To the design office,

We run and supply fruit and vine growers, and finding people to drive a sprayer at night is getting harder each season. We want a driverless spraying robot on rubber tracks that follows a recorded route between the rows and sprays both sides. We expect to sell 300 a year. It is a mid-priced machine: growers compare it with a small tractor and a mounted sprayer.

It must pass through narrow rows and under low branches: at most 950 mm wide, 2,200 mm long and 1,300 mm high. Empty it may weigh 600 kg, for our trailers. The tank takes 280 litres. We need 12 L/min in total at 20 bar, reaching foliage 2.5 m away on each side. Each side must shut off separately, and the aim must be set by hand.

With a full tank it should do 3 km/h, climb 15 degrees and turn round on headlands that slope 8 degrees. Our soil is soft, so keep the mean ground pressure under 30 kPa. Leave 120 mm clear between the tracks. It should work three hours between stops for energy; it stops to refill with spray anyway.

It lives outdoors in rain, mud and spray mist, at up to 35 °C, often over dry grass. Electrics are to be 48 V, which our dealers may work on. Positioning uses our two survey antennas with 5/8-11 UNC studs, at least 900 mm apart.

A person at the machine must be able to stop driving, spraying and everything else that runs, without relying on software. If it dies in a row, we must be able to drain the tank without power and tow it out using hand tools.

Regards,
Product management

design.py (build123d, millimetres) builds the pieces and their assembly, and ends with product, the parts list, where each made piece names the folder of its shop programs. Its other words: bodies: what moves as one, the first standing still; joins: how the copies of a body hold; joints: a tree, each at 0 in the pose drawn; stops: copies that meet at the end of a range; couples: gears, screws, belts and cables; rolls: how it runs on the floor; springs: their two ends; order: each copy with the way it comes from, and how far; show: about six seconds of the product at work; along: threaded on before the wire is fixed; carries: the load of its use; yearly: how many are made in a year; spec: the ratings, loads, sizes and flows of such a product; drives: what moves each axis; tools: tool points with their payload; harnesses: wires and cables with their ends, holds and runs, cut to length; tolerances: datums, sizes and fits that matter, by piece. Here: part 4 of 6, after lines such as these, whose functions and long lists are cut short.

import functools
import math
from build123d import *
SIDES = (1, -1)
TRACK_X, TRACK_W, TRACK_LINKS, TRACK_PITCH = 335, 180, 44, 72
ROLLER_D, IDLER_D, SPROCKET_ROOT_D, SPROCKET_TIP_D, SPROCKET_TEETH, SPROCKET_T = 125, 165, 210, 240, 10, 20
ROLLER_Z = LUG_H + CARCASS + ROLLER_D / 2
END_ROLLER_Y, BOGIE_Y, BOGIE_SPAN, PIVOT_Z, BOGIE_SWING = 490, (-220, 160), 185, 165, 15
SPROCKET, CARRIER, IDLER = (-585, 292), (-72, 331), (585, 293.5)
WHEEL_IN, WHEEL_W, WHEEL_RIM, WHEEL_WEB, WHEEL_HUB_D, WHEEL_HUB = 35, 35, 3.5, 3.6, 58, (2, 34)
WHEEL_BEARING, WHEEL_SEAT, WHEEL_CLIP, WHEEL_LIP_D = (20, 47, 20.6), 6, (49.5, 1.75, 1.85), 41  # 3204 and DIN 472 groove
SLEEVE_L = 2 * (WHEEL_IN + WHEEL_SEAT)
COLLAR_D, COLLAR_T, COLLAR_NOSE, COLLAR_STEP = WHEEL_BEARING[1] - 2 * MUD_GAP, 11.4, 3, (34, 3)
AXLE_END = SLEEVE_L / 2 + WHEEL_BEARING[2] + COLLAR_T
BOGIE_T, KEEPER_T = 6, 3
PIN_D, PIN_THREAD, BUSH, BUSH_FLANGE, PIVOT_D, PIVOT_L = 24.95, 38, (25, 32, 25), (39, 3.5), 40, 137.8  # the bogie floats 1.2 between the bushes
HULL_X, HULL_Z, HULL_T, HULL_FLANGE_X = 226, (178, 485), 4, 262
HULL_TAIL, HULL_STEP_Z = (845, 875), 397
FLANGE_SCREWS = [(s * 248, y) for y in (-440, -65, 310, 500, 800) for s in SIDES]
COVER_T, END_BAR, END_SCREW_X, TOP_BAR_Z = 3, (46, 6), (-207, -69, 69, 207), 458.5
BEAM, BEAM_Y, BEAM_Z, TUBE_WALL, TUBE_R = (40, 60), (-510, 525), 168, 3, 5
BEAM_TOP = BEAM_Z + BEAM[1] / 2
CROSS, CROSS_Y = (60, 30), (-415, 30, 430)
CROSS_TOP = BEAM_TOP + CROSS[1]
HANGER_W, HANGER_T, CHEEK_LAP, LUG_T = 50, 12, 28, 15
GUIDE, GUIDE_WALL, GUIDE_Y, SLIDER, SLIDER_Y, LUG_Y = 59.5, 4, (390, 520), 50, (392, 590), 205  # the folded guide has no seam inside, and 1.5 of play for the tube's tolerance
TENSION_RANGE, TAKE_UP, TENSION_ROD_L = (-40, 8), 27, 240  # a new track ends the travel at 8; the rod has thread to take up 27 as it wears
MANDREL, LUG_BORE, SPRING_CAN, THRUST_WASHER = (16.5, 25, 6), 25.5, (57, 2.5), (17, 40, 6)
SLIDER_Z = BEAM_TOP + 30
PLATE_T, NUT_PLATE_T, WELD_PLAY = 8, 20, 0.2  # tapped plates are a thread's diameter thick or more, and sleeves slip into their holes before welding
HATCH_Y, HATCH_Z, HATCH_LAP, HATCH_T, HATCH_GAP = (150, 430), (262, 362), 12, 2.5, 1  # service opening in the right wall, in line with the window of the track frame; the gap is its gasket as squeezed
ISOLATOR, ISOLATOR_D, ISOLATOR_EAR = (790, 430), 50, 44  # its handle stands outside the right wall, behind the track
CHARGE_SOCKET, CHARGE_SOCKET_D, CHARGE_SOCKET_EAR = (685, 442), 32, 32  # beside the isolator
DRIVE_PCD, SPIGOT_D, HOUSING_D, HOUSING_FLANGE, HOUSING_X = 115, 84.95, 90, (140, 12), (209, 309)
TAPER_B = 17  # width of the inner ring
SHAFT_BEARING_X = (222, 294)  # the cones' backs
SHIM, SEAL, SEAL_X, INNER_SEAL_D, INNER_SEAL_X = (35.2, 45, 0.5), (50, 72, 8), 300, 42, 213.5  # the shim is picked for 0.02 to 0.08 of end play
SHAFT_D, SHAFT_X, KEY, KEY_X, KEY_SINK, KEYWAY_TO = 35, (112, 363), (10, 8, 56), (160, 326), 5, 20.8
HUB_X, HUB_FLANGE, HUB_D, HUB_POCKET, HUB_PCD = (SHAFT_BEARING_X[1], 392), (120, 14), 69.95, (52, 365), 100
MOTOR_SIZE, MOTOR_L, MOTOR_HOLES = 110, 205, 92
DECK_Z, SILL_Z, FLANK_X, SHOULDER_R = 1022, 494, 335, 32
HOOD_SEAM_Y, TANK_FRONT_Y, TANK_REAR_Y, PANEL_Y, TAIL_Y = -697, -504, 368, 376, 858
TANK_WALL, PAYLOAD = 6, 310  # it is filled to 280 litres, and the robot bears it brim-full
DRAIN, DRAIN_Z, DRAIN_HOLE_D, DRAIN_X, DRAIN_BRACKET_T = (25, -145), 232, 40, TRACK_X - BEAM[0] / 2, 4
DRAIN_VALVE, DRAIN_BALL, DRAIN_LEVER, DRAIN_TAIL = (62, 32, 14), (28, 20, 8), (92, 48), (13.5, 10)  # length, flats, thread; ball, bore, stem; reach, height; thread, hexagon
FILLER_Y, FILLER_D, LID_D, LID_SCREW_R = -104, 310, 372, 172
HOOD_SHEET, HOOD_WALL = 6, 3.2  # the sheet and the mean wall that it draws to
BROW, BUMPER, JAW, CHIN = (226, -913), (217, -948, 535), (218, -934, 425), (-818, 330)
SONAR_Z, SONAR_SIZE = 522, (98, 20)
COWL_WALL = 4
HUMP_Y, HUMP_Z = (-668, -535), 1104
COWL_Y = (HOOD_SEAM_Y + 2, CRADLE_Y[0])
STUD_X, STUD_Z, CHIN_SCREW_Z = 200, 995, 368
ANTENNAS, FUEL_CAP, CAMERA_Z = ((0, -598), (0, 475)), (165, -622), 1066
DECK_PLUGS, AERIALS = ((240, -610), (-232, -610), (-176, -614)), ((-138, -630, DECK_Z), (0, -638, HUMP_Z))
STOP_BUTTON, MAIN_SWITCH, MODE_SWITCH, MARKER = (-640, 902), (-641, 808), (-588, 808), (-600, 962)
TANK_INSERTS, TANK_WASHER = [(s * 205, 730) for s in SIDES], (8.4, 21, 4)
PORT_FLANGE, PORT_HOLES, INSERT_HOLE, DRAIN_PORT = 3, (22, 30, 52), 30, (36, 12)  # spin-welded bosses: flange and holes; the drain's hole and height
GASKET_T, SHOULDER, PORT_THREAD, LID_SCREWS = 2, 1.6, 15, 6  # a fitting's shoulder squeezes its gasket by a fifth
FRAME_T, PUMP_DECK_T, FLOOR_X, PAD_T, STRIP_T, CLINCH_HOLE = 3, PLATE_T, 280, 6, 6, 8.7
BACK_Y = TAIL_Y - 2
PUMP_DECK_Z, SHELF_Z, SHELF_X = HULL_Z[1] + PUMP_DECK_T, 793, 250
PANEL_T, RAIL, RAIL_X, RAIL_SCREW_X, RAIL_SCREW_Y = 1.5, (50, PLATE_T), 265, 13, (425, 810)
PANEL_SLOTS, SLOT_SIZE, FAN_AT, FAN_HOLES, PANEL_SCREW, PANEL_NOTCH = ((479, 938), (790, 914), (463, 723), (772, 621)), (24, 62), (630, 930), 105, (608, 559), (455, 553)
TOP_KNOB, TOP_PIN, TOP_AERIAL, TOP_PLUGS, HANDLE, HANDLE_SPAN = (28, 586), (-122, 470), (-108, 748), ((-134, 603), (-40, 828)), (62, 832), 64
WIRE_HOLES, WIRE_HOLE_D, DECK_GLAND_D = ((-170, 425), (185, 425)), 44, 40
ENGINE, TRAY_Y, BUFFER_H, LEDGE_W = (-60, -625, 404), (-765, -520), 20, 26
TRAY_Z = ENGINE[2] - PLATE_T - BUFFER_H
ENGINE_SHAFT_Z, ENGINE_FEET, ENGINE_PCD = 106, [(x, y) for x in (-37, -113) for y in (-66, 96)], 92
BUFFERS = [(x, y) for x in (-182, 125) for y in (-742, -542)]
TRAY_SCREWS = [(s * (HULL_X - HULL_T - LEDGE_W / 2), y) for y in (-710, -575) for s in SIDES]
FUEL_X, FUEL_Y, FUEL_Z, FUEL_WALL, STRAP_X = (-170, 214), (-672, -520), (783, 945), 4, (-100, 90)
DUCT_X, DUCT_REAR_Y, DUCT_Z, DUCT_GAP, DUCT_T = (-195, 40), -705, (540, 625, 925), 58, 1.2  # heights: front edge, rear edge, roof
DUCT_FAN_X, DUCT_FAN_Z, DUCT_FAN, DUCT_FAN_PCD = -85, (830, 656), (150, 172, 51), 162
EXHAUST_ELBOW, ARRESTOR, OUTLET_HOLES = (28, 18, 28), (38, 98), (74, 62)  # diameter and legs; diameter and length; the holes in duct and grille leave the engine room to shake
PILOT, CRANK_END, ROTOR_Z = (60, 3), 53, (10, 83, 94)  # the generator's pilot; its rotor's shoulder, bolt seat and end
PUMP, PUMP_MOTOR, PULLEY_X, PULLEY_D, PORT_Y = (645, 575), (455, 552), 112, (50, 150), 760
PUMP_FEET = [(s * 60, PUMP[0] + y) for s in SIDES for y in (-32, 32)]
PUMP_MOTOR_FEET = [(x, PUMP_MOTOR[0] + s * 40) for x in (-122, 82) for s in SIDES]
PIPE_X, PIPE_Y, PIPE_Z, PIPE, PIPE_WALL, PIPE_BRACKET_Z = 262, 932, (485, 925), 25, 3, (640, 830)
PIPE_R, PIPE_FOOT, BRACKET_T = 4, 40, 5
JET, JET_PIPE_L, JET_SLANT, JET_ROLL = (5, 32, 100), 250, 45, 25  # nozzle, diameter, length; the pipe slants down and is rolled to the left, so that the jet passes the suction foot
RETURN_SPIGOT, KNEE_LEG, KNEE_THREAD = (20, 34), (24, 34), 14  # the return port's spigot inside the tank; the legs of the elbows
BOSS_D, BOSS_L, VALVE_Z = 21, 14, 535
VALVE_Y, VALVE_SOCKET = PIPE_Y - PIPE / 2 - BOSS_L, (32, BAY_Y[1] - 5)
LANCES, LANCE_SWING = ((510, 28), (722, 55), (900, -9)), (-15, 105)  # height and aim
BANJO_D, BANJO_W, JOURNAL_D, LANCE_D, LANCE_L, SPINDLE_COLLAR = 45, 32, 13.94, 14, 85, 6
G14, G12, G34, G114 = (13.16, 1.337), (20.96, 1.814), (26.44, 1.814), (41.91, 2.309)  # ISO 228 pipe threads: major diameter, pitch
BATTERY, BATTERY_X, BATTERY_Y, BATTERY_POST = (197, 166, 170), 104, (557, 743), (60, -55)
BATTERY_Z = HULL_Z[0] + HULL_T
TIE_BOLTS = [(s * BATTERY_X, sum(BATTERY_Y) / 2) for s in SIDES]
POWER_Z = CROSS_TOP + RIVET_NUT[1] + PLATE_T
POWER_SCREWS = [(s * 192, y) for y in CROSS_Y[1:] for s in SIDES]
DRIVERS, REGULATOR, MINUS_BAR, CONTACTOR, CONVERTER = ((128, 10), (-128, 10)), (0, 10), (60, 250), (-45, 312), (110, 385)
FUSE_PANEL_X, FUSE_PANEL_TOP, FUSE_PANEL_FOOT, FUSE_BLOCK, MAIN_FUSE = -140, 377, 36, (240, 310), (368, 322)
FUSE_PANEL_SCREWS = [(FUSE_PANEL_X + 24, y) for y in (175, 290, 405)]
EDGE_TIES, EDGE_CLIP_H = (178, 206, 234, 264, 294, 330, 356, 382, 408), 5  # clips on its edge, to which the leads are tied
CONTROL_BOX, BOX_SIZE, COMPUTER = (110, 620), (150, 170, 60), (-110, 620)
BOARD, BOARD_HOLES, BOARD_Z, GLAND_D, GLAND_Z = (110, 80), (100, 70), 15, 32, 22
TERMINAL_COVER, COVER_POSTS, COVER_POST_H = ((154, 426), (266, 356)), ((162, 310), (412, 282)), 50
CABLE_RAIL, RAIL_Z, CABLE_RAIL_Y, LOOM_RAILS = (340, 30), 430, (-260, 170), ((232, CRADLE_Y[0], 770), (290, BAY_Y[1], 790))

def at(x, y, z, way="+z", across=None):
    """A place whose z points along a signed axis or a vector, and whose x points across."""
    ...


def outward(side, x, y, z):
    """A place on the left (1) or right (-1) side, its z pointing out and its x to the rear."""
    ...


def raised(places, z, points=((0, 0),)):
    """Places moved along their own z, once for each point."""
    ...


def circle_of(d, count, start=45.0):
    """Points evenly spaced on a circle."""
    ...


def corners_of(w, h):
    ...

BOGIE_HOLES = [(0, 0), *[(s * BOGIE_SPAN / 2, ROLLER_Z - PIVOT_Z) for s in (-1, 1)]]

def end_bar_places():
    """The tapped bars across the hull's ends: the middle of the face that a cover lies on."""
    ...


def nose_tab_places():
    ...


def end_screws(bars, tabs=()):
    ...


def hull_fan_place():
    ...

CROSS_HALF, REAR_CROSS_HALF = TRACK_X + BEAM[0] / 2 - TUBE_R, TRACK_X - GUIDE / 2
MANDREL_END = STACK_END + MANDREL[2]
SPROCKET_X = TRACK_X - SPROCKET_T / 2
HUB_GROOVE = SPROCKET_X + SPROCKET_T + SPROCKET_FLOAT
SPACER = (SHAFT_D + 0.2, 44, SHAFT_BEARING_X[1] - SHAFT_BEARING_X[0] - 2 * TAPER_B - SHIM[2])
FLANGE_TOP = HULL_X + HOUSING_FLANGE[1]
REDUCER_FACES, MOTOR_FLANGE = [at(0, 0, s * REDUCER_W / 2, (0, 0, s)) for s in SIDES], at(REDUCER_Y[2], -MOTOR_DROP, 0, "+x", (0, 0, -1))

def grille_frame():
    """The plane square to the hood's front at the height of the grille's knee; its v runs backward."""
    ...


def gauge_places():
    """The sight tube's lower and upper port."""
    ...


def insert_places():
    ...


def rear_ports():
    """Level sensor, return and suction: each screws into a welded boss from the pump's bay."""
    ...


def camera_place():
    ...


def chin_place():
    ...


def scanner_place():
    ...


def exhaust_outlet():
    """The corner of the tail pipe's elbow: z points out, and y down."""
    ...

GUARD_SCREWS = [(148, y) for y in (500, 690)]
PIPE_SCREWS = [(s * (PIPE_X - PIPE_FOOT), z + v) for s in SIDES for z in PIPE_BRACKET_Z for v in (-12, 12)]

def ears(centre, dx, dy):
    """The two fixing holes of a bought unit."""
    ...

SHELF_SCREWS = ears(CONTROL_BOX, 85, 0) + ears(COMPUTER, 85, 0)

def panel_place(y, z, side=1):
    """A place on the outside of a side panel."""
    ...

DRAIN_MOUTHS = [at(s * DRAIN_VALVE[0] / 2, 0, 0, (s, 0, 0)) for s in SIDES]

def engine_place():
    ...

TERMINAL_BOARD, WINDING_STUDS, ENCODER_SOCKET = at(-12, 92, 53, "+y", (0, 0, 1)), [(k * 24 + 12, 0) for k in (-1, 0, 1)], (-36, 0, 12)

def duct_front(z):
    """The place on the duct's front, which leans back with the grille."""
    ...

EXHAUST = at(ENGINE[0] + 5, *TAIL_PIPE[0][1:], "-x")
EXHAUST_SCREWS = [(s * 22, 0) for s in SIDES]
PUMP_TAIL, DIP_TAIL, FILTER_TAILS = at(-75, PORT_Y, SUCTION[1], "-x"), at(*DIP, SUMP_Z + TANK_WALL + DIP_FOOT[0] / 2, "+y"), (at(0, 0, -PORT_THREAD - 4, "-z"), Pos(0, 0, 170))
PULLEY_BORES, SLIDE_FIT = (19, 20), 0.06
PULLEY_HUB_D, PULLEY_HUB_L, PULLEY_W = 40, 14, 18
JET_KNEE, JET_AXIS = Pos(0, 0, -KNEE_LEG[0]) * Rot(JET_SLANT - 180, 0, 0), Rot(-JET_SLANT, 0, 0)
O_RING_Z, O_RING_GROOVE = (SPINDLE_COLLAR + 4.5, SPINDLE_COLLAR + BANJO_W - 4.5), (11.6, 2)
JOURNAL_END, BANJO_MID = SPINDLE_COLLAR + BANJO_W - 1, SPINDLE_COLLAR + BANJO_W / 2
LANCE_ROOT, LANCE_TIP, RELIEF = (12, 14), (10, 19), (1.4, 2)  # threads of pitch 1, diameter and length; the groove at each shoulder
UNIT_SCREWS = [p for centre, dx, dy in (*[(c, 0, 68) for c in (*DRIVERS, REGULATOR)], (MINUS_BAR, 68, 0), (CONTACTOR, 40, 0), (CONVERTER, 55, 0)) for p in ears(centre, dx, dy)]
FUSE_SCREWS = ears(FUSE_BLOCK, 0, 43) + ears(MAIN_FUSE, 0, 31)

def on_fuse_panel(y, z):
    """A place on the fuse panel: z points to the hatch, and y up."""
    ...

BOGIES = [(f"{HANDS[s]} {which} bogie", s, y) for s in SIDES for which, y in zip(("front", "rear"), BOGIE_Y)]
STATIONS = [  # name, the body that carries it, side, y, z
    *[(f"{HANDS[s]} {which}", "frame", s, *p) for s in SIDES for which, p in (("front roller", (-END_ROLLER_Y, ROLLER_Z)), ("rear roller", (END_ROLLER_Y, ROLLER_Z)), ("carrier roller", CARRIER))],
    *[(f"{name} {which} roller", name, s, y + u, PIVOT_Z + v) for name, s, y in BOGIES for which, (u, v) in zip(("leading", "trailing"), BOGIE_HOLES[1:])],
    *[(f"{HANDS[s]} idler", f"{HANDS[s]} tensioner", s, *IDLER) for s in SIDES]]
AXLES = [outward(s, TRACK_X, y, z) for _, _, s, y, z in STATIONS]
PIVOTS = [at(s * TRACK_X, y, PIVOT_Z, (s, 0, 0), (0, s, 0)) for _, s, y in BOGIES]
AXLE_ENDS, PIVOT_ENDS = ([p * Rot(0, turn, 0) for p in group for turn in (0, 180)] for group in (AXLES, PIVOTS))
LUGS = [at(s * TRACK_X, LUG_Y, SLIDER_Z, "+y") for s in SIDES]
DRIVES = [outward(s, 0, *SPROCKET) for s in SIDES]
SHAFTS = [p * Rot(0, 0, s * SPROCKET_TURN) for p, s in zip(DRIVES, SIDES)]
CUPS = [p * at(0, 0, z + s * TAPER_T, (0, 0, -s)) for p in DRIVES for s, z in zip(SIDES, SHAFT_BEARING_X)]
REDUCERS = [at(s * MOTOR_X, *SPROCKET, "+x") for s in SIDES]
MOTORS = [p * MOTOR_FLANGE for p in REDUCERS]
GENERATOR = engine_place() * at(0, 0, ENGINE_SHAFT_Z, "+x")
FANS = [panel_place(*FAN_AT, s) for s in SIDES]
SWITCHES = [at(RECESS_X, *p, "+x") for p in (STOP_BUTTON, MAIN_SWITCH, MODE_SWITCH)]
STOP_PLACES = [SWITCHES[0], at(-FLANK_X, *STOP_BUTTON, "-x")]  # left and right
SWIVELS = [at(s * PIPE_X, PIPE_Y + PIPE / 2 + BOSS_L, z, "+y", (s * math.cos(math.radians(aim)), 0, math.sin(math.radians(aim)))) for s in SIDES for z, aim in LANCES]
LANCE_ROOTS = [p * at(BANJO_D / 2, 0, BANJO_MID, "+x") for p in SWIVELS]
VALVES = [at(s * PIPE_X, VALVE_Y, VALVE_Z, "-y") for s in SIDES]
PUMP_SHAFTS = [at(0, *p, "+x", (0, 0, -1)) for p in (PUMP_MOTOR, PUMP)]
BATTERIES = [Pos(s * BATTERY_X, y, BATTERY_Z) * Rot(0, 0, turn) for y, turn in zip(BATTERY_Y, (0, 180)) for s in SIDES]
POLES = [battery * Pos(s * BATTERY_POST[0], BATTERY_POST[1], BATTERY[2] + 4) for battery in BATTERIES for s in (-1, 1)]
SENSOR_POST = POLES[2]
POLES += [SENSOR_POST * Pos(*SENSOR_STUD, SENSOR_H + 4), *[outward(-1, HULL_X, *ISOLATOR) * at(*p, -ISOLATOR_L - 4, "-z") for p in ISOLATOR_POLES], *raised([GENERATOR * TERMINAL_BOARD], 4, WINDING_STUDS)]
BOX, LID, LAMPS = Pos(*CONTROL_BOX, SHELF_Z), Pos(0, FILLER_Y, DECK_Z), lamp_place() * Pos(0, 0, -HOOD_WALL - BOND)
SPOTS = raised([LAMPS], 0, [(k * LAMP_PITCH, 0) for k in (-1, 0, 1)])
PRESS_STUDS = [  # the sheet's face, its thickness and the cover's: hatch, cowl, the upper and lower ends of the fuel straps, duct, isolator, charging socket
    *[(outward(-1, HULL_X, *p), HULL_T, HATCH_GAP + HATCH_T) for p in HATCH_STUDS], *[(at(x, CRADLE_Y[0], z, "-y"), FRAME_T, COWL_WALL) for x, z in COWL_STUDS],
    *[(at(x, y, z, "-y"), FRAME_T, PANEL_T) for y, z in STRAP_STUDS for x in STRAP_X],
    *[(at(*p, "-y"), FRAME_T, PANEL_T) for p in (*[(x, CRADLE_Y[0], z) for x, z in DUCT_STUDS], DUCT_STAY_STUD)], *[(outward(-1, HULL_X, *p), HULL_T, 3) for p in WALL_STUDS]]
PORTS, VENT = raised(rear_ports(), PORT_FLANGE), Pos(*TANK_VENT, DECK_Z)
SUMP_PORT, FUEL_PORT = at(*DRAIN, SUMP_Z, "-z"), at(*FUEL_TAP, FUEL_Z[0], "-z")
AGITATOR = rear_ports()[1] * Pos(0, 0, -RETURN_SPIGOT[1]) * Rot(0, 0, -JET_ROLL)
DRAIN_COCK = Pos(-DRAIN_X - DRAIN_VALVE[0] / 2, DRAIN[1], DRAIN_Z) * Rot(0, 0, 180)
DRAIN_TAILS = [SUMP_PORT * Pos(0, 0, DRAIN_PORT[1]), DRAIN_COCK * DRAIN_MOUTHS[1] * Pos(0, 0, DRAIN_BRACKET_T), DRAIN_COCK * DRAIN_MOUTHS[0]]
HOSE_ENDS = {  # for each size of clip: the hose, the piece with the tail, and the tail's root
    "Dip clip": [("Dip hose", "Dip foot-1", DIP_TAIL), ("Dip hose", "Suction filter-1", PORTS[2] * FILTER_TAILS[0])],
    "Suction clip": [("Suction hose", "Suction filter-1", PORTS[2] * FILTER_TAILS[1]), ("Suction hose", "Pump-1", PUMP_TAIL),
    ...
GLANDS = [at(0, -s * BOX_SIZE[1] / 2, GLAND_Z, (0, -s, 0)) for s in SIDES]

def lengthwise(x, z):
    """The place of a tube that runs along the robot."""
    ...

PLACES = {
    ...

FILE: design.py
    "Rear cross member": [at(0, CROSS_Y[2], CROSS_TOP - CROSS[1] / 2, "+x")],
    "Tube cap": [outward(s, CROSS_HALF, y, CROSS_TOP - CROSS[1] / 2) for y in CROSS_Y[:2] for s in SIDES],
    "Track beam": [lengthwise(s * TRACK_X, BEAM_Z) for s in SIDES],
    "Carrier post": [Pos(s * TRACK_X, CARRIER[0], BEAM_TOP) for s in SIDES],
    "Axle hanger": [at(s * TRACK_X, *IDLER, "-x") for s in SIDES],
    "Roller cheek": [at(s * TRACK_X + u * (BEAM[0] + BOGIE_T) / 2, v * END_ROLLER_Y, ROLLER_Z, "+x") for s in SIDES for v in (-1, 1) for u in SIDES],
    "Pivot gusset": [Pos(s * TRACK_X, y, BEAM_TOP) for _, s, y in BOGIES],
    "Pivot sleeve": PIVOTS,
    "Sprocket guard": [Pos(s * TRACK_X, 0) for s in SIDES],
    "Guide channel": [Pos(s * TRACK_X, 0, BEAM_TOP) for s in SIDES],
    "Guide cap": [Pos(s * TRACK_X, 0, BEAM_TOP) for s in SIDES],
    "Tension lug": [Pos(s * TRACK_X, LUG_Y, SLIDER_Z) for s in SIDES],
    "Cable rail": [at(s * (HULL_X - HULL_T), y, RAIL_Z, (-s, 0, 0)) for s in SIDES for y in CABLE_RAIL_Y] + [at(-35, -210, HULL_Z[0] + HULL_T, "+z", (0, 1, 0))],
    "Tension slider": [lengthwise(s * TRACK_X, SLIDER_Z) for s in SIDES],
    "Tension nut plate": [at(s * TRACK_X, SLIDER_Y[0], SLIDER_Z, "+y") for s in SIDES],
    "Tension screw": raised(LUGS, SLIDER_Y[0] + TAKE_UP - LUG_Y),
    "Tension jam nut": [p * Pos(0, 0, z + u) for p in LUGS for z in (-THRUST_WASHER[2] - 16.1, MANDREL_END + 0.1) for u in (0, 8)],
    "Spring mandrel": LUGS,
    "Spring can": LUGS,
    "Recoil spring": raised(LUGS, LUG_T),
    "Thrust washer": LUGS,
    "Belly guard": [Pos()],
    "Hood stay": [Pos()],
    "Tail plate": [Pos()],
    "Deck seal": [Pos(0, HULL_TAIL[1], TOP_BAR_Z + END_BAR[0] / 2)],
    "Service hatch": [at(-HULL_X - HATCH_GAP, 0, 0, "+x")],
    "Hatch gasket": [at(-HULL_X, 0, 0, "+x")],
    "Hull plug": [outward(s, HULL_X, *CARRIER) for s in SIDES],
    "Press stud": [place * Pos(0, 0, -sheet) for place, sheet, _ in PRESS_STUDS],
    "Flange nut": [place * Pos(0, 0, cover) for place, _, cover in PRESS_STUDS],
    "Rubber track": [Pos(s * TRACK_X, 0) for s in SIDES],
    "Axle sleeve": AXLES,
    "Wheel axle": AXLES,
    "Road wheel": raised(AXLE_ENDS[:-4], WHEEL_IN),
    "Idler wheel": raised(AXLE_ENDS[-4:], WHEEL_IN),
    "Wheel bearing inner": raised(AXLE_ENDS, SLEEVE_L / 2),
    "Wheel bearing outer": raised(AXLE_ENDS, SLEEVE_L / 2),
    "Wheel circlip": raised(AXLE_ENDS, SLEEVE_L / 2 + WHEEL_BEARING[2] + 0.05),
    "Wheel collar": raised(AXLE_ENDS, AXLE_END - COLLAR_T),
    "Pivot bush": raised(PIVOT_ENDS, PIVOT_L / 2),
    "Pivot pin": PIVOTS,
    "Bogie plate": raised(PIVOT_ENDS, AXLE_END + BOGIE_T / 2),
    "Keeper plate": [p * Pos(*hole, AXLE_END + BOGIE_T) * Rot(0, 0, turn) for p in PIVOTS for hole, turn in zip(BOGIE_HOLES, (0, -56, 56))],
    "Axle bolt": [p * Pos(0, 0, AXLE_END + ("bogie" in STATIONS[k // 2][1]) * (BOGIE_T + KEEPER_T * (1 - k % 2))) for k, p in enumerate(AXLE_ENDS)],
    "Pivot bolt": [p * Pos(0, 0, AXLE_END + BOGIE_T + KEEPER_T * (1 - k % 2)) for k, p in enumerate(PIVOT_ENDS)],
    "Bearing housing": DRIVES,
    "Housing screw": raised(DRIVES, FLANGE_TOP, circle_of(DRIVE_PCD, 4)),
    "Drive shaft": SHAFTS,
    "Shaft key": [p * Pos(0, 0, z) for p in SHAFTS for z in KEY_X],
    "Shaft bearing inner": CUPS,
    "Shaft bearing outer": CUPS,
    "Bearing spacer": raised(DRIVES, SHAFT_BEARING_X[0] + TAPER_B),
    "Bearing shim": raised(DRIVES, SHAFT_BEARING_X[0] + TAPER_B + SPACER[2]),
    "Shaft seal": raised(DRIVES, SEAL_X),
    "Inner shaft seal": [p * at(0, 0, INNER_SEAL_X + SEAL[2], "-z") for p in DRIVES],
    "Sprocket hub": SHAFTS,
    "Sprocket": [p * Pos(0, 0, SPROCKET_X) * Rot(0, 0, 90) for p in SHAFTS],
    "Sprocket circlip": raised(SHAFTS, HUB_GROOVE + 0.05),
    "Sprocket screw": raised(SHAFTS, SPROCKET_X + SPROCKET_T, circle_of(HUB_PCD, 4)),
    "End washer": raised(SHAFTS, HUB_POCKET[1]),
    "Shaft bolt": raised(SHAFTS, HUB_POCKET[1] + BOGIE_T),
    "Hub cap": raised(SHAFTS, HUB_X[1]),
    "Reducer case": REDUCERS,
    "Reducer output": SHAFTS,
    "Reducer input": MOTORS,
    "Track motor stator": MOTORS,
    "Track motor rotor": MOTORS,
    "Track motor brake": MOTORS,
    "Track motor encoder": MOTORS,
    "Motor screw": raised(MOTORS, 10, corners_of(MOTOR_HOLES, MOTOR_HOLES)),
    "Tank cradle": [Pos()],
    "Pump deck": [Pos(0, 0, PUMP_DECK_Z)],
    "Back wall": [Pos()],
    "Top rail": [Pos(s * RAIL_X, 0, DECK_Z - PANEL_T) for s in SIDES],
    "Pipe pad": [Pos(s * (PIPE_X - PIPE_FOOT), BACK_Y) for s in SIDES],
    "Control shelf": [Pos()],
    "Shelf strip": [Pos(0, CONTROL_BOX[1], SHELF_Z - FRAME_T)],
    "Fuel shelf": [Pos()],
    "Loom rail": [at(s * x, y, z, "-y", (0, 0, 1)) for x, y, z in LOOM_RAILS for s in SIDES],
    "Panel bracket": [Pos(0, PANEL_SCREW[0]) * Rot(0, 0, turn) for turn in (0, 180)],
    "Frame screw": [Pos(*p, HULL_Z[1] + FRAME_T) for p in FLANGE_SCREWS[:6]] + [Pos(*p, TRAY_Z) for p in TRAY_SCREWS],
    "Deck screw": [Pos(*p, PUMP_DECK_Z) for p in FLANGE_SCREWS[6:]],
    "Tank screw": raised(insert_places()[:2], PORT_FLANGE + FRAME_T + TANK_WASHER[2]),
    "Tank washer": raised(insert_places()[:2], PORT_FLANGE + FRAME_T),
    "Tank pin": raised(insert_places()[2:], PORT_FLANGE),
    "Tank pad": [Pos(0, 0, SILL_Z - PAD_T)],
    "Tank": [Pos()],
    "Tank insert": insert_places(),
    "Small port": [rear_ports()[0], FUEL_PORT],
    "Medium port": rear_ports()[1:2],
    "Large port": rear_ports()[2:],
    "Drain port": [SUMP_PORT],
    "Drain valve": [DRAIN_COCK],
    "Drain lever": [DRAIN_COCK],
    "Drain tail": DRAIN_TAILS,
    "Drain cap": raised(DRAIN_TAILS[2:], DRAIN_TAIL[1]),
    "Drain hose": [Pos()],
    "Drain bracket": [Pos(-DRAIN_X, DRAIN[1], DRAIN_Z)],
    "Drain grommet": [outward(-1, HULL_X, DRAIN[1], DRAIN_Z)],
    "Lid ring": [LID],
    "Lid gasket": [LID],
    "Lid screw": raised([LID], 5, circle_of(2 * LID_SCREW_R, LID_SCREWS)),
    "Lid nut": [LID * at(*p, -TANK_WALL, "-z") for p in circle_of(2 * LID_SCREW_R, LID_SCREWS)],
    "Small gasket": [*gauge_places(), PORTS[0], FUEL_PORT * Pos(0, 0, PORT_FLANGE)],
    "Medium gasket": [PORTS[1], VENT],
    "Large gasket": PORTS[2:],
    "Small back nut": [p * at(0, 0, -TANK_WALL, "-z") for p in gauge_places()],
    "Large back nut": [VENT * at(0, 0, -TANK_WALL, "-z")],
    "Dip foot": [DIP_TAIL],
    "Dip hose": [Pos()],
    "Basket strainer": [LID],
    "Tank lid": [LID],
    "Tank vent": [VENT],
    "Level sensor": PORTS[:1],
    "Gauge elbow": gauge_places(),
    "Sight tube": [Pos()],
    "Cowl": [Pos()],
    "Hood": [Pos()],
    "Grille": [grille_frame().location],
    "Lamp plate": [LAMPS],
    "Head lamp": SPOTS,
    "Lamp bezel": SPOTS,
    "Sonar": [at(0, BUMPER[1] + 3, SONAR_Z, "-y")],
    "Scanner base": [scanner_place()],
    "Scanner head": [scanner_place()],
    "Hood bracket": [Pos()],
    "Clinch nut": [at(s * STUD_X, HOOD_SEAM_Y - 6 - FRAME_T, STUD_Z, "-y") for s in SIDES] + [chin_place() * at(0, 0, -HOOD_WALL - FRAME_T, "-z")],
    "Ball stud": [at(s * STUD_X, HOOD_SEAM_Y - 6, STUD_Z, "+y") for s in SIDES],
    "Stud socket": [at(s * STUD_X, COWL_Y[0], STUD_Z, "-y") for s in SIDES],
    "Cover screw": raised(end_screws(end_bar_places(), nose_tab_places()), COVER_T) + [panel_place(*PANEL_SCREW, s) for s in SIDES] + raised([chin_place()], 1.6),
    "Hood washer": [chin_place()],
    "Front antenna": [Pos(*ANTENNAS[0], HUMP_Z)],
    "Rear antenna": [Pos(*ANTENNAS[1], DECK_Z)],
    "Antenna nut": [at(*ANTENNAS[0], HUMP_Z - COWL_WALL, "-z"), at(*ANTENNAS[1], DECK_Z - PANEL_T, "-z")],
    "Radio aerial": [Pos(*TOP_AERIAL, DECK_Z)],
    "Camera": [camera_place()],
    "Panel nut": [p * at(0, 0, -wall, "-z") for p, wall in ((camera_place(), COWL_WALL), (scanner_place(), HOOD_WALL), (Pos(*TOP_AERIAL, DECK_Z), PANEL_T), (at(FLANK_X, *MARKER, "+x"), COWL_WALL))],
    "Deck plug": [Pos(*p, DECK_Z) for p in DECK_PLUGS + TOP_PLUGS],
    "Deck vent": [Pos(*TOP_KNOB, DECK_Z)],
    "Breather plug": [Pos(*p) for p in (*AERIALS, (*TOP_PIN, DECK_Z))],
    "Marker lamp": [at(FLANK_X, *MARKER, "+x")],
    "Marker lens": [at(FLANK_X, *MARKER, "+x")],
    "Emergency stop body": STOP_PLACES,
    "Emergency stop button": STOP_PLACES,
    "Switch body": SWITCHES[1:],
    "Switch handle": SWITCHES[1:],
    "Switch nut": [p * at(0, 0, -COWL_WALL, "-z") for p in SWITCHES + STOP_PLACES[1:]],
    "Left side panel": [Pos()],
    "Right side panel": [Pos()],
    "Panel pull": [panel_place(*p, s) for s in SIDES for p in PANEL_SLOTS],
    "Top cover": [Pos(0, 0, DECK_Z)],
    "Top screw": [Pos(s * (RAIL_X + u * RAIL_SCREW_X), y, DECK_Z) for u in SIDES for s in SIDES for y in RAIL_SCREW_Y],
    "Cover handle": [Pos(*HANDLE, DECK_Z)],
    "Handle screw": [at(*p, DECK_Z - PANEL_T, "-z") for p in ears(HANDLE, HANDLE_SPAN / 2, 0)],
    "Cooling fan": raised(FANS, -PANEL_T),
    "Fan guard": FANS,
    "Fan screw": raised([*raised(FANS, 1), hull_fan_place() * at(0, 0, -COVER_T, "-z")], 0, corners_of(FAN_HOLES, FAN_HOLES)),
    "Engine tray": [Pos(0, 0, TRAY_Z)],
    "Engine mount": [Pos(*p, TRAY_Z) for p in BUFFERS],
    "Engine plate": [Pos(0, 0, ENGINE[2])],
    "Mount nut": [Pos(*p, ENGINE[2]) for p in BUFFERS],
    "Engine": [engine_place()],
    "Engine covers": [engine_place()],
    "Engine shaft": [engine_place()],
    "Engine bolt": raised([engine_place()], 15, ENGINE_FEET),
    "Generator stator": [GENERATOR],
    "Generator rotor": [GENERATOR],
    "Generator screw": raised([GENERATOR], 105, circle_of(ENGINE_PCD, 4)),
    "Rotor bolt": raised([GENERATOR], ROTOR_Z[1]),
    "Tail pipe": [Pos()],
    "Exhaust flange": [EXHAUST],
    "Exhaust elbow": [exhaust_outlet()],
    "Spark arrestor": raised([exhaust_outlet()], EXHAUST_ELBOW[2]),
    "Exhaust screw": raised([EXHAUST], BOGIE_T, EXHAUST_SCREWS),
    "Hot air duct": [Pos()],
    "Duct back": [Pos()],
    "Duct end": [Pos()],
    "Duct stay": [Pos()],
    "Duct fan": [duct_front(z) for z in DUCT_FAN_Z],
    "Duct fan screw": [duct_front(z) * at(*p, -DUCT_T, "-z") for z in DUCT_FAN_Z for p in circle_of(DUCT_FAN_PCD, 4)],
    "Fuel tank": [Pos()],
    "Fuel strap": [Pos(x, 0) for x in STRAP_X],
    "Fuel tap": raised([FUEL_PORT], PORT_FLANGE),
    "Fuel hose": [Pos()],
    "Neck grommet": [Pos(*FUEL_CAP, FUEL_Z[1])],
    "Filler neck": [Pos(*FUEL_CAP, DECK_Z)],
    "Fuel cap": [Pos(*FUEL_CAP, DECK_Z)],
    "Pump": [Pos()],
    "Pump crank": PUMP_SHAFTS[1:],
    "Pump motor stator": [Pos()],
    "Pump motor rotor": PUMP_SHAFTS[:1],
    "Pump bolt": [Pos(*p, PUMP_DECK_Z + 10) for p in PUMP_FEET + PUMP_MOTOR_FEET],
    "Motor pulley": raised(PUMP_SHAFTS[:1], PULLEY_X),
    "Pump pulley": raised(PUMP_SHAFTS[1:], PULLEY_X),
    "Set screw": [p * at((SLIDE_FIT - d) / 2 - 10, 0, PULLEY_X - (PULLEY_W + PULLEY_HUB_L) / 2, "-x") for p, d in zip(PUMP_SHAFTS, PULLEY_BORES)],
    "V belt": [at(PULLEY_X, *PUMP_MOTOR, "+x", (0, PUMP[0] - PUMP_MOTOR[0], PUMP[1] - PUMP_MOTOR[1]))],
    "Belt guard": [Pos()],
    "Guard screw": [Pos(*p, PUMP_DECK_Z + PANEL_T) for p in GUARD_SCREWS],
    "Suction filter": PORTS[2:],
    "Regulator": [Pos(0, PORT_Y, PUMP[1] + 40)],
    "Return tail": PORTS[1:2],
    "Agitator elbow": [AGITATOR],
    "Agitator pipe": raised([AGITATOR * JET_KNEE], KNEE_LEG[1] - KNEE_THREAD),
    "Agitator jet": raised([AGITATOR * JET_KNEE], JET_PIPE_L + 2 * (KNEE_LEG[1] - KNEE_THREAD)),
    "Suction hose": [Pos()],
    "Return hose": [Pos()],
    "Left pressure hose": [Pos()],
    "Right pressure hose": [Pos()],
    "Suction clip": [p for _, _, p in HOSE_ENDS["Suction clip"]],
    "Dip clip": [p for _, _, p in HOSE_ENDS["Dip clip"]],
    "Pressure clip": [p for _, _, p in HOSE_ENDS["Pressure clip"]],
    "Gauge clip": [p for _, _, p in HOSE_ENDS["Gauge clip"]],
    "Fuel clip": [p for _, _, p in HOSE_ENDS["Fuel clip"]],
    "Section valve": VALVES,
    "Valve lock nut": VALVES,
    "Spray pipe": [Pos(s * PIPE_X, PIPE_Y) for s in SIDES],
    "Pipe cap": [at(s * PIPE_X, PIPE_Y, z, way) for s in SIDES for z, way in zip(PIPE_Z, ("-z", "+z"))],
    "Pipe boss": raised(SWIVELS, -BOSS_L) + [at(s * PIPE_X, VALVE_Y, VALVE_Z, "+y") for s in SIDES],
    "Lance stop": [at(s * PIPE_X, PIPE_Y + PIPE / 2, z, "+y", (0, 0, 1) if s > 0 else (-1, 0, 0)) for s in SIDES for z, _ in LANCES],
    "Pipe bracket": [Pos(s * PIPE_X, PIPE_Y, z) * Rot(0, 90 - 90 * s, 0) for s in SIDES for z in PIPE_BRACKET_Z],
    "Pipe screw": [at(x, BACK_Y + STRIP_T + BRACKET_T, z, "+y") for x, z in PIPE_SCREWS],
    "Swivel spindle": SWIVELS,
    "O ring": [p * Pos(0, 0, z) for p in SWIVELS for z in O_RING_Z],
    "Banjo": raised(SWIVELS, BANJO_MID),
    "Spray lance": LANCE_ROOTS,
    "Nozzle nut": raised(LANCE_ROOTS, LANCE_L + RELIEF[1]),
    "Nozzle": raised(LANCE_ROOTS, LANCE_L + RELIEF[1] + 5),
    "Clamp knob": raised(SWIVELS, SPINDLE_COLLAR + BANJO_W),
    "Battery frame": [Pos(0, 0, BATTERY_Z)],
    "Battery liner": [Pos(0, 0, BATTERY_Z + PLATE_T)],
    "Battery": BATTERIES,
    "Battery clamp": [Pos(0, TIE_BOLTS[0][1], BATTERY_Z + BATTERY[2])],
    "Battery bolt": [Pos(*p, BATTERY_Z + BATTERY[2] + BOGIE_T) for p in TIE_BOLTS],
    "Power panel": [Pos(0, 0, POWER_Z)],
    "Rivet nut": [Pos(*p, CROSS_TOP) for p in POWER_SCREWS],
    "Power panel screw": [Pos(*p, POWER_Z) for p in POWER_SCREWS],
    "Motor driver": [Pos(*p, POWER_Z) for p in DRIVERS],
    "Generator regulator": [Pos(*REGULATOR, POWER_Z)],
    "Fuse panel": [Pos()],
    "Fuse panel screw": raised([*[on_fuse_panel(*p) for p in FUSE_SCREWS], *[Pos(*p, POWER_Z) for p in FUSE_PANEL_SCREWS]], 4),
    "Edge clip": [Pos(FUSE_PANEL_X + HULL_T / 2, y, FUSE_PANEL_TOP) for y in EDGE_TIES],
    "Fuse block": [on_fuse_panel(*FUSE_BLOCK)],
    "Minus bar": [Pos(*MINUS_BAR, POWER_Z)],
    "Contactor": [Pos(*CONTACTOR, POWER_Z)],
    "Main fuse": [on_fuse_panel(*MAIN_FUSE)],
    "Converter": [Pos(*CONVERTER, POWER_Z)],
    "Isolator body": [outward(-1, HULL_X, *ISOLATOR)],
    "Isolator handle": [outward(-1, HULL_X, *ISOLATOR)],
    "Charging socket": [outward(-1, HULL_X, *CHARGE_SOCKET)],
    "Battery sensor": [SENSOR_POST],
    "Pole nut": raised(POLES, 2),
    "Pole cap": raised(POLES, 2),
    "Hull fan": [hull_fan_place()],
    "Cover post": [on_fuse_panel(*p) for p in COVER_POSTS],
    "Terminal cover": [at(FUSE_PANEL_X - COVER_POST_H, 0, 0, "+x")],
    "Terminal screw": raised([on_fuse_panel(*p) for p in COVER_POSTS], COVER_POST_H + COVER_T),
    "Right deck gland": [Pos(*WIRE_HOLES[0], PUMP_DECK_Z)],
    "Left deck gland": [Pos(*WIRE_HOLES[1], PUMP_DECK_Z)],
    "Deck gland nut": [at(*p, HULL_Z[1], "-z") for p in WIRE_HOLES],
    "Unit screw": raised([*[Pos(*p, POWER_Z) for p in UNIT_SCREWS], *[Pos(*p, SHELF_Z) for p in SHELF_SCREWS]], 4),
    "Shelf grommet": [Pos(*p, SHELF_Z) for p in WIRE_HOLES],
    "Navigation computer": [Pos(*COMPUTER, SHELF_Z)],
    "Control box": [BOX],
    "Control box lid": raised([BOX], BOX_SIZE[2]),
    "Box screw": raised([BOX], BOX_SIZE[2] + 3, corners_of(BOX_SIZE[0] - 14, BOX_SIZE[1] - 14)),
    "Front gland": [BOX * GLANDS[0]],
    "Rear gland": [BOX * GLANDS[1]],
    "Gland nut": [BOX * p * at(0, 0, -3, "-z") for p in GLANDS],
    "Controller board": raised([BOX], BOARD_Z),
    "Board screw": raised([BOX], BOARD_Z + 1.6, corners_of(*BOARD_HOLES)),
}


def copies(name, piece):
    return [place * piece for place in PLACES[name]]


def names(piece, *numbers):
    """The names of a piece's copies: those numbered, or all."""
    return [f"{piece}-{k}" for k in numbers or range(1, len(PLACES[piece]) + 1)]


def place_of(copy):
    piece, _, number = copy.rpartition("-")
    return PLACES[piece][int(number) - 1]


def share(piece, k, count):
    """The k-th set of count copies."""
    return names(piece, *range(k * count + 1, (k + 1) * count + 1))


# What the pieces are

STEEL, TUBE_STEEL, STAINLESS, ZINC, RUBBER = "mild steel S235", "structural steel S355", "stainless steel 304", "zinc steel", "black rubber"
GREY_PAINT, YELLOW_PAINT, BLACK_PAINT = "#4a4b4d paint", "#f5c02a paint", "black paint"
YELLOW, BLACK, DARK, RED = "#f5c02a plastic", "black plastic", "#3f4042 plastic", "#ee2524 plastic"
UNC_58 = (15.88, 2.309)  # 5/8-11 UNC survey thread
HUB_BEARING = "double-row angular contact ball bearing 3204-2RS C3 20 x 47 x 20.6"
TAPER_BEARING = "taper roller bearing 30207, 35 x 72 x 18.25"
REDUCER = "helical-bevel reducer 36:1, hollow output 35 mm, 400 N m, 640 N m peak"
TRACK_MOTOR = "brushless servo motor 110 frame, 48 V 2.2 kW 3000 rpm, with spring brake 8 N m and encoder"
SPRAY_MOTOR = "brushless motor 48 V 1.1 kW 3000 rpm, on a slotted foot, with CAN driver and encoder"
PLUNGER_PUMP = "three-plunger spray pump 25 L/min, 25 bar, 1000 rpm"
PETROL_ENGINE = "small petrol engine 212 cc, 4.5 kW, shaft 20 mm, with throttle actuator and automatic choke, without tank"
STARTER_GENERATOR = "permanent-magnet starter-generator 48 V 5 kW with Hall encoder"
SCANNER, MARKER_LAMP = "laser range sensor 12 V, 12 m, IP65", "LED status lamp 12 V 1 W, amber"
STOP, SELECTOR = "sealed mushroom emergency stop switch 22 mm, IP67, twist release, 2 NC and 1 NO", "sealed rotary switch 22 mm, IP67, maintained, 1 NO and 1 NC"
BATTERY_SWITCH = "battery isolator switch 58 V 250 A with auxiliary contact, lockable, with panel seal, IP67"
BALL_VALVE, SPOT_LAMP = "ball valve G3/4 with locking lever", "sealed LED spot lamp 36 mm, 12 V 3 W, IP67"


def made(folder, material, finish, **more):
    return {"folder": folder, "material": material, "finish": finish, **more}


def bought(name, material=None, finish=None, grams=None, **more):
    return {k: v for k, v in {"bought": name, "material": material, "finish": finish, "grams": grams, **more}.items() if v}


def spot(place, x=0.0, y=0.0, z=0.0):
    """A point given in a place's own coordinates."""
    return [round(v, 3) for v in (place * Pos(x, y, z)).position]


def heading(place, x=0.0, y=0.0, z=1.0):
    """A direction given in a place's own coordinates."""
    return [round(v, 5) for v in (place * Pos(x, y, z)).position - place.position]


def thread(d, pitch, start, end, point=(0, 0), place=Pos(), male=False):
    return {"male": male, "d": d, "pitch": pitch, "from": spot(place, *point, start), "to": spot(place, *point, end)}


def stud_threads(points, z, place=Pos()):
    return [thread(6, 1, z + 4, z + 14, p, place, male=True) for p in points]


PIECES = {
    "Hull": made("hull", STEEL, GREY_PAINT),
    "Drive doubler": made("drive_doubler", STEEL, GREY_PAINT),
    "End bar": made("end_bar", STEEL, GREY_PAINT),
    "Nose tab": made("nose_tab", STEEL, GREY_PAINT),

    "Nose rib": made("nose_rib", STEEL, GREY_PAINT),
    "Tow eye": made("tow_eye", STEEL, GREY_PAINT),
    "Vent cover": made("vent_cover", "steel DC01", GREY_PAINT),
    "Flange bar": made("flange_bar", STEEL, GREY_PAINT),
    "Tray ledge": made("tray_ledge", STEEL, GREY_PAINT),
    "Cross member": made("cross_member", TUBE_STEEL, GREY_PAINT),
    "Rear cross member": made("rear_cross_member", TUBE_STEEL, GREY_PAINT),
    "Tube cap": made("tube_cap", STEEL, GREY_PAINT),
    "Track beam": made("track_beam", TUBE_STEEL, GREY_PAINT),
    "Carrier post": made("carrier_post", TUBE_STEEL, GREY_PAINT),
    "Axle hanger": made("axle_hanger", STEEL, GREY_PAINT),
    "Roller cheek": made("roller_cheek", STEEL, GREY_PAINT),
    "Pivot gusset": made("pivot_gusset", STEEL, GREY_PAINT),
    "Pivot sleeve": made("pivot_sleeve", STEEL, GREY_PAINT),
    "Sprocket guard": made("sprocket_guard", STEEL, GREY_PAINT),
    "Guide channel": made("guide_channel", STEEL, GREY_PAINT),
    "Guide cap": made("guide_cap", STEEL, GREY_PAINT),
    "Tension lug": made("tension_lug", STEEL, GREY_PAINT),
    "Cable rail": made("cable_rail", STEEL, GREY_PAINT),
    "Tension slider": made("tension_slider", TUBE_STEEL, GREY_PAINT),
    "Tension nut plate": made("tension_nut_plate", STEEL, GREY_PAINT, threads=[thread(16, 2, -NUT_PLATE_T, 0)]),
    "Tension screw": bought("threaded rod DIN 976 M16 x 240, 8.8", "steel", ZINC, 315, threads=[thread(16, 2, -TENSION_ROD_L, 0, male=True)]),
    "Tension jam nut": bought("ISO4035 M16"),
    "Spring mandrel": made("spring_mandrel", STEEL, GREY_PAINT),
    "Spring can": made("spring_can", STEEL, GREY_PAINT),
    "Recoil spring": bought("stack of 28 disc springs DIN 2093 50 x 25.4 x 2.5, free length 109, zinc flake", "spring steel", ZINC, 800),
    "Thrust washer": bought("heavy washer DIN 7349 17 x 40 x 6", "steel", ZINC, 48),
    "Belly guard": made("belly_guard", STEEL, "#6c6d6e paint"),
    "Hood stay": made("hood_stay", STEEL, "#6c6d6e paint"),
    "Tail plate": made("tail_plate", STEEL, GREY_PAINT),
    "Deck seal": bought("self-adhesive sealing strip 6 x 5 x 444, closed-cell EPDM", "foam", RUBBER, 4),
    "Service hatch": made("service_hatch", STEEL, GREY_PAINT),
    "Hatch gasket": made("hatch_gasket", "foam", RUBBER),
    "Hull plug": bought("blind grommet 30 x 4", "rubber EPDM", RUBBER, 9),
    "Press stud": bought("STUD M6x16"),
    "Flange nut": bought("flange nut with nylon insert DIN 6926 M6", "steel", ZINC, 4, threads=[thread(6, 1, 0, 8)]),
    "Rubber track": bought("rubber track 180 x 72 x 44, steel cored", "rubber", "#2b2b2b rubber", 29000),
    "Axle sleeve": made("axle_sleeve", STEEL, GREY_PAINT),
    "Wheel axle": made("wheel_axle", "steel C45", "blackened steel"),
    "Road wheel": made("road_wheel", "aluminium A380", "#505054 paint"),
    "Idler wheel": made("idler_wheel", "aluminium A380", "#8c8c90 paint"),
    "Wheel bearing inner": bought(HUB_BEARING, "bearing steel", "steel", 50),
    "Wheel bearing outer": bought(HUB_BEARING, "bearing steel", "steel", 110),
    "Wheel circlip": bought("bore circlip DIN 472 47 x 1.75, groove 49.5 x 1.85", "spring steel", "blackened steel", 6.5, flexible=True),
    "Wheel collar": made("wheel_collar", "free-cutting steel 11SMnPb30", ZINC),
    "Pivot bush": bought("flanged sintered bush 25 x 32 x 25, flange 39 x 3.5", "sintered bronze", "bronze", 61),
    "Pivot pin": made("pivot_pin", "hardened shaft steel", "blackened steel"),
    "Bogie plate": made("bogie_plate", STEEL, "#7b7b7c paint"),
    "Keeper plate": made("keeper_plate", STEEL, ZINC),
    "Axle bolt": bought("ISO4017 M12x40"),
    "Pivot bolt": bought("ISO4017 M12x40"),
    "Bearing housing": made("bearing_housing", "aluminium 6061-T6", "aluminium"),
    "Housing screw": bought("ISO4762 M10x40"),
    "Drive shaft": made("drive_shaft", "alloy steel 42CrMo4", "blackened steel"),
    "Shaft key": bought("parallel key DIN 6885 A 10 x 8 x 56", "steel", "steel", 34),
    "Shaft bearing inner": bought(TAPER_BEARING, "bearing steel", "steel", 214),
    "Shaft bearing outer": bought(TAPER_BEARING, "bearing steel", "steel", 106),
    "Bearing spacer": made("bearing_spacer", STEEL, "blackened steel"),
    "Bearing shim": bought("shim ring DIN 988 35 x 45 x 0.5", "steel", "steel", 2.4),
    "Shaft seal": bought("rotary shaft seal 50 x 72 x 8, type AS, nbr", "rubber", RUBBER, 37),
    "Inner shaft seal": bought("rotary shaft seal 42 x 72 x 8, type A, nbr", "rubber", RUBBER, 42),
    "Sprocket hub": made("sprocket_hub", "steel C45", BLACK_PAINT),
    "Sprocket": made("sprocket", "wear steel 450 HB", BLACK_PAINT),
    "Sprocket circlip": bought("shaft circlip DIN 471 70 x 2.5, groove 67 x 2.65", "spring steel", ZINC, 22, flexible=True),
    "Sprocket screw": bought("ISO4017 M10x30"),
    "End washer": made("end_washer", STEEL, ZINC),
    "Shaft bolt": bought("ISO4017 M12x40"),
    "Hub cap": made("hub_cap", "aluminium 6061-T6", "aluminium"),
    "Reducer case": bought(REDUCER, "cast aluminium", "#5d6f82 paint", 9500, threads=[*[thread(10, 1.5, -18, 0, p, face) for face in REDUCER_FACES for p in circle_of(DRIVE_PCD, 4)], *[thread(8, 1.25, -14, 0, p, MOTOR_FLANGE) for p in corners_of(MOTOR_HOLES, MOTOR_HOLES)]]),
    "Reducer output": bought(REDUCER, "steel", "steel", 2350),
    "Reducer input": bought(REDUCER, "steel", "steel", 590),
    "Track motor stator": bought(TRACK_MOTOR, "aluminium", BLACK_PAINT, 6400),
    "Track motor rotor": bought(TRACK_MOTOR, "steel", "steel", 3000),
    "Track motor brake": bought(TRACK_MOTOR, "steel", ZINC, 1500),
    "Track motor encoder": bought(TRACK_MOTOR, "pa6", BLACK, 150),
    "Motor screw": bought("ISO4762 M8x20"),
    "Tank cradle": made("tank_cradle", STEEL, YELLOW_PAINT),
    "Pump deck": made("pump_deck", STEEL, YELLOW_PAINT),
    "Back wall": made("back_wall", STEEL, YELLOW_PAINT),
    "Top rail": made("top_rail", STEEL, YELLOW_PAINT),
    "Pipe pad": made("pipe_pad", STEEL, YELLOW_PAINT),
    "Control shelf": made("control_shelf", STEEL, YELLOW_PAINT),
    "Shelf strip": made("shelf_strip", STEEL, YELLOW_PAINT),
    "Fuel shelf": made("fuel_shelf", STEEL, YELLOW_PAINT),
    "Loom rail": made("cable_rail", STEEL, YELLOW_PAINT),
    "Panel bracket": made("panel_bracket", STEEL, YELLOW_PAINT),
    "Frame screw": bought("ISO7380 M8x16"),
    "Deck screw": bought("ISO7380 M8x20"),
    "Tank screw": bought("ISO7380 M8x20", "stainless steel A2", "stainless steel"),
    "Tank washer": bought("thick washer DIN 7349 M8", "stainless steel", "stainless steel", 9),
    "Tank pin": bought("shoulder screw ISO 7379 10 x 20, M8", "stainless steel", "stainless steel", 27, threads=[thread(8, 1.25, -13, 0, male=True)]),
    "Tank pad": made("tank_pad", "rubber EPDM", RUBBER),
    "Tank": made("tank", "HDPE", YELLOW),
    "Tank insert": bought("blind spin-weld boss with moulded-in brass M8 thread", "HDPE", YELLOW, 28, threads=[thread(8, 1.25, -18, PORT_FLANGE)]),
    "Small port": bought("spin-weld boss G1/4", "HDPE", YELLOW, 6, threads=[thread(*G14, -PORT_THREAD, PORT_FLANGE)]),
    "Medium port": bought("spin-weld boss G1/2 with a G3/4 spigot inside", "HDPE", YELLOW, 15, threads=[thread(*G12, -PORT_THREAD, PORT_FLANGE), thread(*G34, -RETURN_SPIGOT[1], -RETURN_SPIGOT[0], male=True)]),
    "Large port": bought("spin-weld boss G1 1/4", "HDPE", YELLOW, 16, threads=[thread(*G114, -PORT_THREAD, PORT_FLANGE)]),
    "Drain port": bought("spin-weld boss G3/4, flush inside", "HDPE", YELLOW, 11, threads=[thread(*G34, -TANK_WALL, DRAIN_PORT[1])]),
    "Drain valve": bought(BALL_VALVE, "stainless steel", "stainless steel", 260, threads=[thread(*G34, -DRAIN_VALVE[2], 0, place=mouth) for mouth in DRAIN_MOUTHS]),
    "Drain lever": bought(BALL_VALVE, "stainless steel", "stainless steel", 70),
    "Drain tail": bought("hose tail G3/4, barbed, for 19 mm bore", "stainless steel", "stainless steel", 115, threads=[thread(*G34, -DRAIN_TAIL[0], 0, male=True)]),
    "Drain cap": bought("push-on dust cap 19 x 22", "rubber EPDM", RUBBER, 5),
    "Drain hose": bought("suction hose 19 x 27 x 425, with steel helix", "rubber EPDM", RUBBER, 170),
    "Drain bracket": made("drain_bracket", STEEL, GREY_PAINT),
    "Drain grommet": bought("rubber grommet 27 x 40 x 4", "rubber EPDM", RUBBER, 8),
    "Lid ring": bought("sprayer tank lid ring 355", "PP", BLACK, 380, threads=[thread(300, 6, -7, 5)]),
    "Lid gasket": bought("gasket for lid ring 355, closed-cell EPDM", "foam", RUBBER, 14),
    "Lid screw": bought("ISO7380 M5x20", "stainless steel A4", "stainless steel"),
    "Lid nut": bought("ISO7040 M5", "stainless steel A4", "stainless steel"),
    "Small gasket": bought("flat gasket G1/4, 13.3 x 19 x 2", "rubber FKM", RUBBER, 0.5),
    "Medium gasket": bought("flat gasket G1/2, 21.1 x 27 x 2", "rubber FKM", RUBBER, 0.8),
    "Large gasket": bought("flat gasket G1 1/4, 42.1 x 52 x 2", "rubber FKM", RUBBER, 2.7),
    "Small back nut": bought("back nut G1/4", "stainless steel", "stainless steel", 11, threads=[thread(*G14, 0, 8)]),
    "Large back nut": bought("back nut G1/2", "PP", BLACK, 4, threads=[thread(*G12, 0, 9)]),
    "Dip foot": bought("weighted suction foot 36 with barbed 19 mm tail", "stainless steel", "stainless steel", 320),
    "Dip hose": bought("suction hose 19 x 27 x 610", "rubber EPDM", RUBBER, 220),
    "Basket strainer": bought("basket strainer 300 x 170", "PP", "white plastic", 380),
    "Tank lid": bought("sprayer tank screw lid 355 with breather", "PP", DARK, 900, threads=[thread(300, 6, -7, 5, male=True)]),
    "Tank vent": bought("tank vent valve G1/2", "PP", DARK, 40, threads=[thread(*G12, -PORT_THREAD, 0, male=True)]),
    "Level sensor": bought("hydrostatic level sensor G1/4, 12 V, 4 to 20 mA", "stainless steel", "stainless steel", 70, threads=[thread(*G14, -PORT_THREAD, 0, male=True)]),
    "Gauge elbow": bought("hose elbow G1/4 for 9 mm bore", "stainless steel", "stainless steel", 40, threads=[thread(*G14, -PORT_THREAD, 0, male=True)]),
    "Sight tube": bought("clear hose 9 x 13", "silicone", "#8d7a4a plastic", 36),
    "Cowl": made("cowl", "HDPE", YELLOW),
    "Hood": made("hood", "ASA", YELLOW),
    "Grille": made("grille", "steel DC01", "#77787a paint"),
    "Lamp plate": made("lamp_plate", "ASA", "#707274 plastic"),
    "Head lamp": bought(SPOT_LAMP, "aluminium", "chrome", 45),
    "Lamp bezel": bought(SPOT_LAMP, "PC", "#55575a plastic", 4),
    "Sonar": bought("ultrasonic range sensor bar, 12 V, IP67", "ABS", DARK, 60),
    "Scanner base": bought(SCANNER, "aluminium", "aluminium", 110, threads=[thread(16, 1.5, -16, 0, male=True)]),
    "Scanner head": bought(SCANNER, "PC", BLACK, 60),
    "Hood bracket": made("hood_bracket", "aluminium 5052-H32", "aluminium"),
    "Clinch nut": bought("CLINCH M6"),
    "Ball stud": bought("ball stud M6 for a rubber socket", "stainless steel", "stainless steel", 9, threads=[thread(6, 1, -8, 0, male=True)]),
    "Stud socket": bought("rubber socket 7 x 14 x 4 for a ball stud", "rubber", RUBBER, 2),
    "Cover screw": bought("ISO7380 M6x12", finish="blackened steel"),
    "Hood washer": bought("large washer ISO 7093 M6", "steel", "blackened steel", 3),
    "Front antenna": bought("GNSS survey antenna 135 mm, 5/8-11 stud", "ASA", DARK, 380, threads=[thread(*UNC_58, -16, 0, male=True)]),
    "Rear antenna": bought("GNSS survey antenna 135 mm on a stem, 5/8-11 stud", "ASA", DARK, 420, threads=[thread(*UNC_58, -16, 0, male=True)]),
    "Antenna nut": bought("thin nut 5/8-11 UNC", "stainless steel", "stainless steel", 20, threads=[thread(*UNC_58, 0, 9)]),
    "Radio aerial": bought("radio and 4G puck aerial, M16 stud", "ASA", DARK, 110, threads=[thread(16, 1.5, -16, 0, male=True)]),
    "Camera": bought("flush USB camera 5 V, M16 body, IP67", "zinc alloy", BLACK, 25, threads=[thread(16, 1.5, -22, 0, male=True)]),
    "Panel nut": bought("lock nut M16 x 1.5", "pa6", BLACK, 2, threads=[thread(16, 1.5, 0, 5)]),
    "Deck plug": bought("push-in blanking plug 20, head 42", "rubber EPDM", DARK, 14),
    "Deck vent": bought("push-in mushroom vent 20, head 72", "rubber EPDM", DARK, 45),
    "Breather plug": bought("push-in breather plug 8", "rubber EPDM", DARK, 5),
    "Marker lamp": bought(MARKER_LAMP, "ABS", DARK, 25, threads=[thread(16, 1.5, -12, 0, male=True)]),
    "Marker lens": bought(MARKER_LAMP, "PC", "#f7c948 plastic", 4),
    "Emergency stop body": bought(STOP, "pa6", BLACK, 42, threads=[thread(22, 1.5, -16, 0, male=True)]),
    "Emergency stop button": bought(STOP, "pa6", RED, 14),
    "Switch body": bought(SELECTOR, "pa6", BLACK, 32, threads=[thread(22, 1.5, -16, 0, male=True)]),
    "Switch handle": bought(SELECTOR, "pa6", BLACK, 5),
    "Switch nut": bought("fixing nut M22 x 1.5", "pa6", "grey plastic", 3, threads=[thread(22, 1.5, 0, 6)]),
    "Left side panel": made("left_side_panel", "steel DC01", YELLOW_PAINT),
    "Right side panel": made("right_side_panel", "steel DC01", YELLOW_PAINT),
    "Panel pull": bought("snap-in flush pull for a 24 x 62 cut-out", "PP", BLACK, 5),
    "Top cover": made("top_cover", "steel DC01", YELLOW_PAINT),
    "Top screw": bought("ISO7380 M6x12", finish=YELLOW_PAINT),
    "Cover handle": bought("bridge handle 64 mm, M5", "pa6", BLACK, 12, threads=[thread(5, 0.8, 0, 12, p) for p in ears((0, 0), HANDLE_SPAN / 2, 0)]),
    "Handle screw": bought("ISO4762 M5x10"),
    "Cooling fan": bought("fan 120 x 25, 12 V 3 W, IP68", "PBT", "grey plastic", 160),
    "Fan guard": bought("fan guard 120, slotted", "stainless steel", "#8a8c90 paint", 55),
    "Fan screw": bought("TAPPING 4.8x16"),
    "Engine tray": made("engine_tray", STEEL, GREY_PAINT),
    "Engine mount": bought("rubber buffer mount 30 x 20 M8, two studs", "steel and rubber", RUBBER, 50, threads=[thread(8, 1.25, -20, 0, male=True), thread(8, 1.25, BUFFER_H, BUFFER_H + 20, male=True)]),
    "Engine plate": made("engine_plate", STEEL, GREY_PAINT),
    "Mount nut": bought("ISO7040 M8"),
    "Engine": bought(PETROL_ENGINE, "cast aluminium", "aluminium", 10500, threads=[*[thread(8, 1.25, -18, 0, p, at(0, 0, ENGINE_SHAFT_Z, "+x")) for p in circle_of(ENGINE_PCD, 4)], *[thread(6, 1, -14, 0, p, engine_place().inverse() * EXHAUST) for p in EXHAUST_SCREWS]]),
    "Engine covers": bought(PETROL_ENGINE, "pressed steel", BLACK_PAINT, 2300),
    "Engine shaft": bought(PETROL_ENGINE, "forged steel", "steel", 2100, threads=[thread(8, 1.25, CRANK_END - 25, CRANK_END, place=at(0, 0, ENGINE_SHAFT_Z, "+x"))]),
    "Engine bolt": bought("ISO4017 M8x25"),
    "Generator stator": bought(STARTER_GENERATOR, "aluminium", "aluminium", 8000, threads=stud_threads(WINDING_STUDS, 0, TERMINAL_BOARD)),
    "Generator rotor": bought(STARTER_GENERATOR, "steel", "steel", 2500),
    "Generator screw": bought("ISO4762 M8x120"),
    "Rotor bolt": bought("ISO4762 M8x50"),
    "Tail pipe": made("tail_pipe", STAINLESS, "stainless steel"),
    "Exhaust flange": made("exhaust_flange", STAINLESS, "stainless steel"),
    "Exhaust elbow": bought("elbow 90 degrees, weld socket 22 to G1/2", "stainless steel", "stainless steel", 100, threads=[thread(*G12, EXHAUST_ELBOW[2] - 13, EXHAUST_ELBOW[2])]),
    "Spark arrestor": bought("screw-in exhaust spark arrestor G1/2, 38 x 98, screen 0.5", "stainless steel", "blackened steel", 130, threads=[thread(*G12, -12, 0, male=True)]),
    "Exhaust screw": bought("ISO4762 M6x16"),
    "Hot air duct": made("hot_air_duct", "steel DC01", BLACK_PAINT),
    "Duct back": made("duct_back", "steel DC01", BLACK_PAINT),
    "Duct end": made("duct_end", "steel DC01", BLACK_PAINT),
    "Duct stay": made("duct_stay", "steel DC01", BLACK_PAINT),
    "Duct fan": bought("all-metal fan 172 x 51, 48 V 55 W, 600 m3/h, to 90 C, IP55", "aluminium", BLACK_PAINT, 900, threads=[thread(4, 0.7, 0, 14, p) for p in circle_of(DUCT_FAN_PCD, 4)]),
    "Duct fan screw": bought("ISO7380 M4x12"),
    "Fuel tank": made("fuel_tank", "HDPE", BLACK),
    "Fuel strap": made("fuel_strap", "steel DC01", ZINC),
    "Fuel tap": bought("solenoid fuel shut-off valve with filter, 48 V 5 W, closed at rest, G1/4 to barbed 6 mm tail", "brass", "brass", 150, threads=[thread(*G14, -PORT_THREAD, 0, male=True)]),
    "Fuel hose": bought("fuel hose 6 x 10", "rubber NBR", RUBBER, 14),
    "Neck grommet": bought("tank grommet 49 x 56 x 4", "rubber NBR", RUBBER, 8),
    "Filler neck": bought("deck fuel filler neck 50", "pa6", DARK, 110, threads=[thread(64, 3, 12, 34, male=True)]),
    "Fuel cap": bought("vented fuel cap 64", "pa6", RED, 70, threads=[thread(64, 3, 12, 34)]),
    "Pump": bought(PLUNGER_PUMP, "cast aluminium", "aluminium", 6200, threads=[thread(*G12, PUMP[1] + 24, PUMP[1] + 40, (0, PORT_Y))]),
    "Pump crank": bought(PLUNGER_PUMP, "stainless steel", "stainless steel", 1300),
    "Pump motor stator": bought(SPRAY_MOTOR, "aluminium", BLACK_PAINT, 4800),
    "Pump motor rotor": bought(SPRAY_MOTOR, "steel", "steel", 2000),
    "Pump bolt": bought("ISO4017 M8x20"),
    "Motor pulley": made("motor_pulley", "aluminium 6061-T6", "aluminium"),
    "Pump pulley": made("pump_pulley", "aluminium 6061-T6", "aluminium"),
    "Set screw": bought("ISO4026 M6x10"),
    "V belt": bought("cogged V-belt XPZ 710", "rubber", RUBBER, 45),
    "Belt guard": made("belt_guard", "steel DC01", BLACK_PAINT),
    "Guard screw": bought("ISO7380 M6x12"),
    "Suction filter": bought("suction strainer with ball cock, G1 1/4, two barbed 19 mm tails", "PP", BLACK, 360, threads=[thread(*G114, -PORT_THREAD - 4, 0, male=True)]),
    "Regulator": bought("pressure regulator and relief valve 5 to 25 bar with gauge and damper, G1/2", "brass", "brass", 1500, threads=[thread(*G12, -12, 0, male=True)]),
    "Return tail": bought("hose tail G1/2, barbed, for 13 mm bore", "PP", BLACK, 15, threads=[thread(*G12, -PORT_THREAD, 0, male=True)]),
    "Agitator elbow": bought("swivel elbow 45 degrees, wing nut G3/4 with O-ring to G1/2", "PP", BLACK, 35, threads=[thread(*G34, 0, 12), thread(*G12, KNEE_LEG[1] - KNEE_THREAD - 1, KNEE_LEG[1], place=JET_KNEE)]),
    "Agitator pipe": bought("pipe nipple G1/2 x 250", "PP", BLACK, 43, threads=[thread(*G12, z, z + KNEE_THREAD + 3, male=True) for z in (0, JET_PIPE_L - KNEE_THREAD - 3)]),
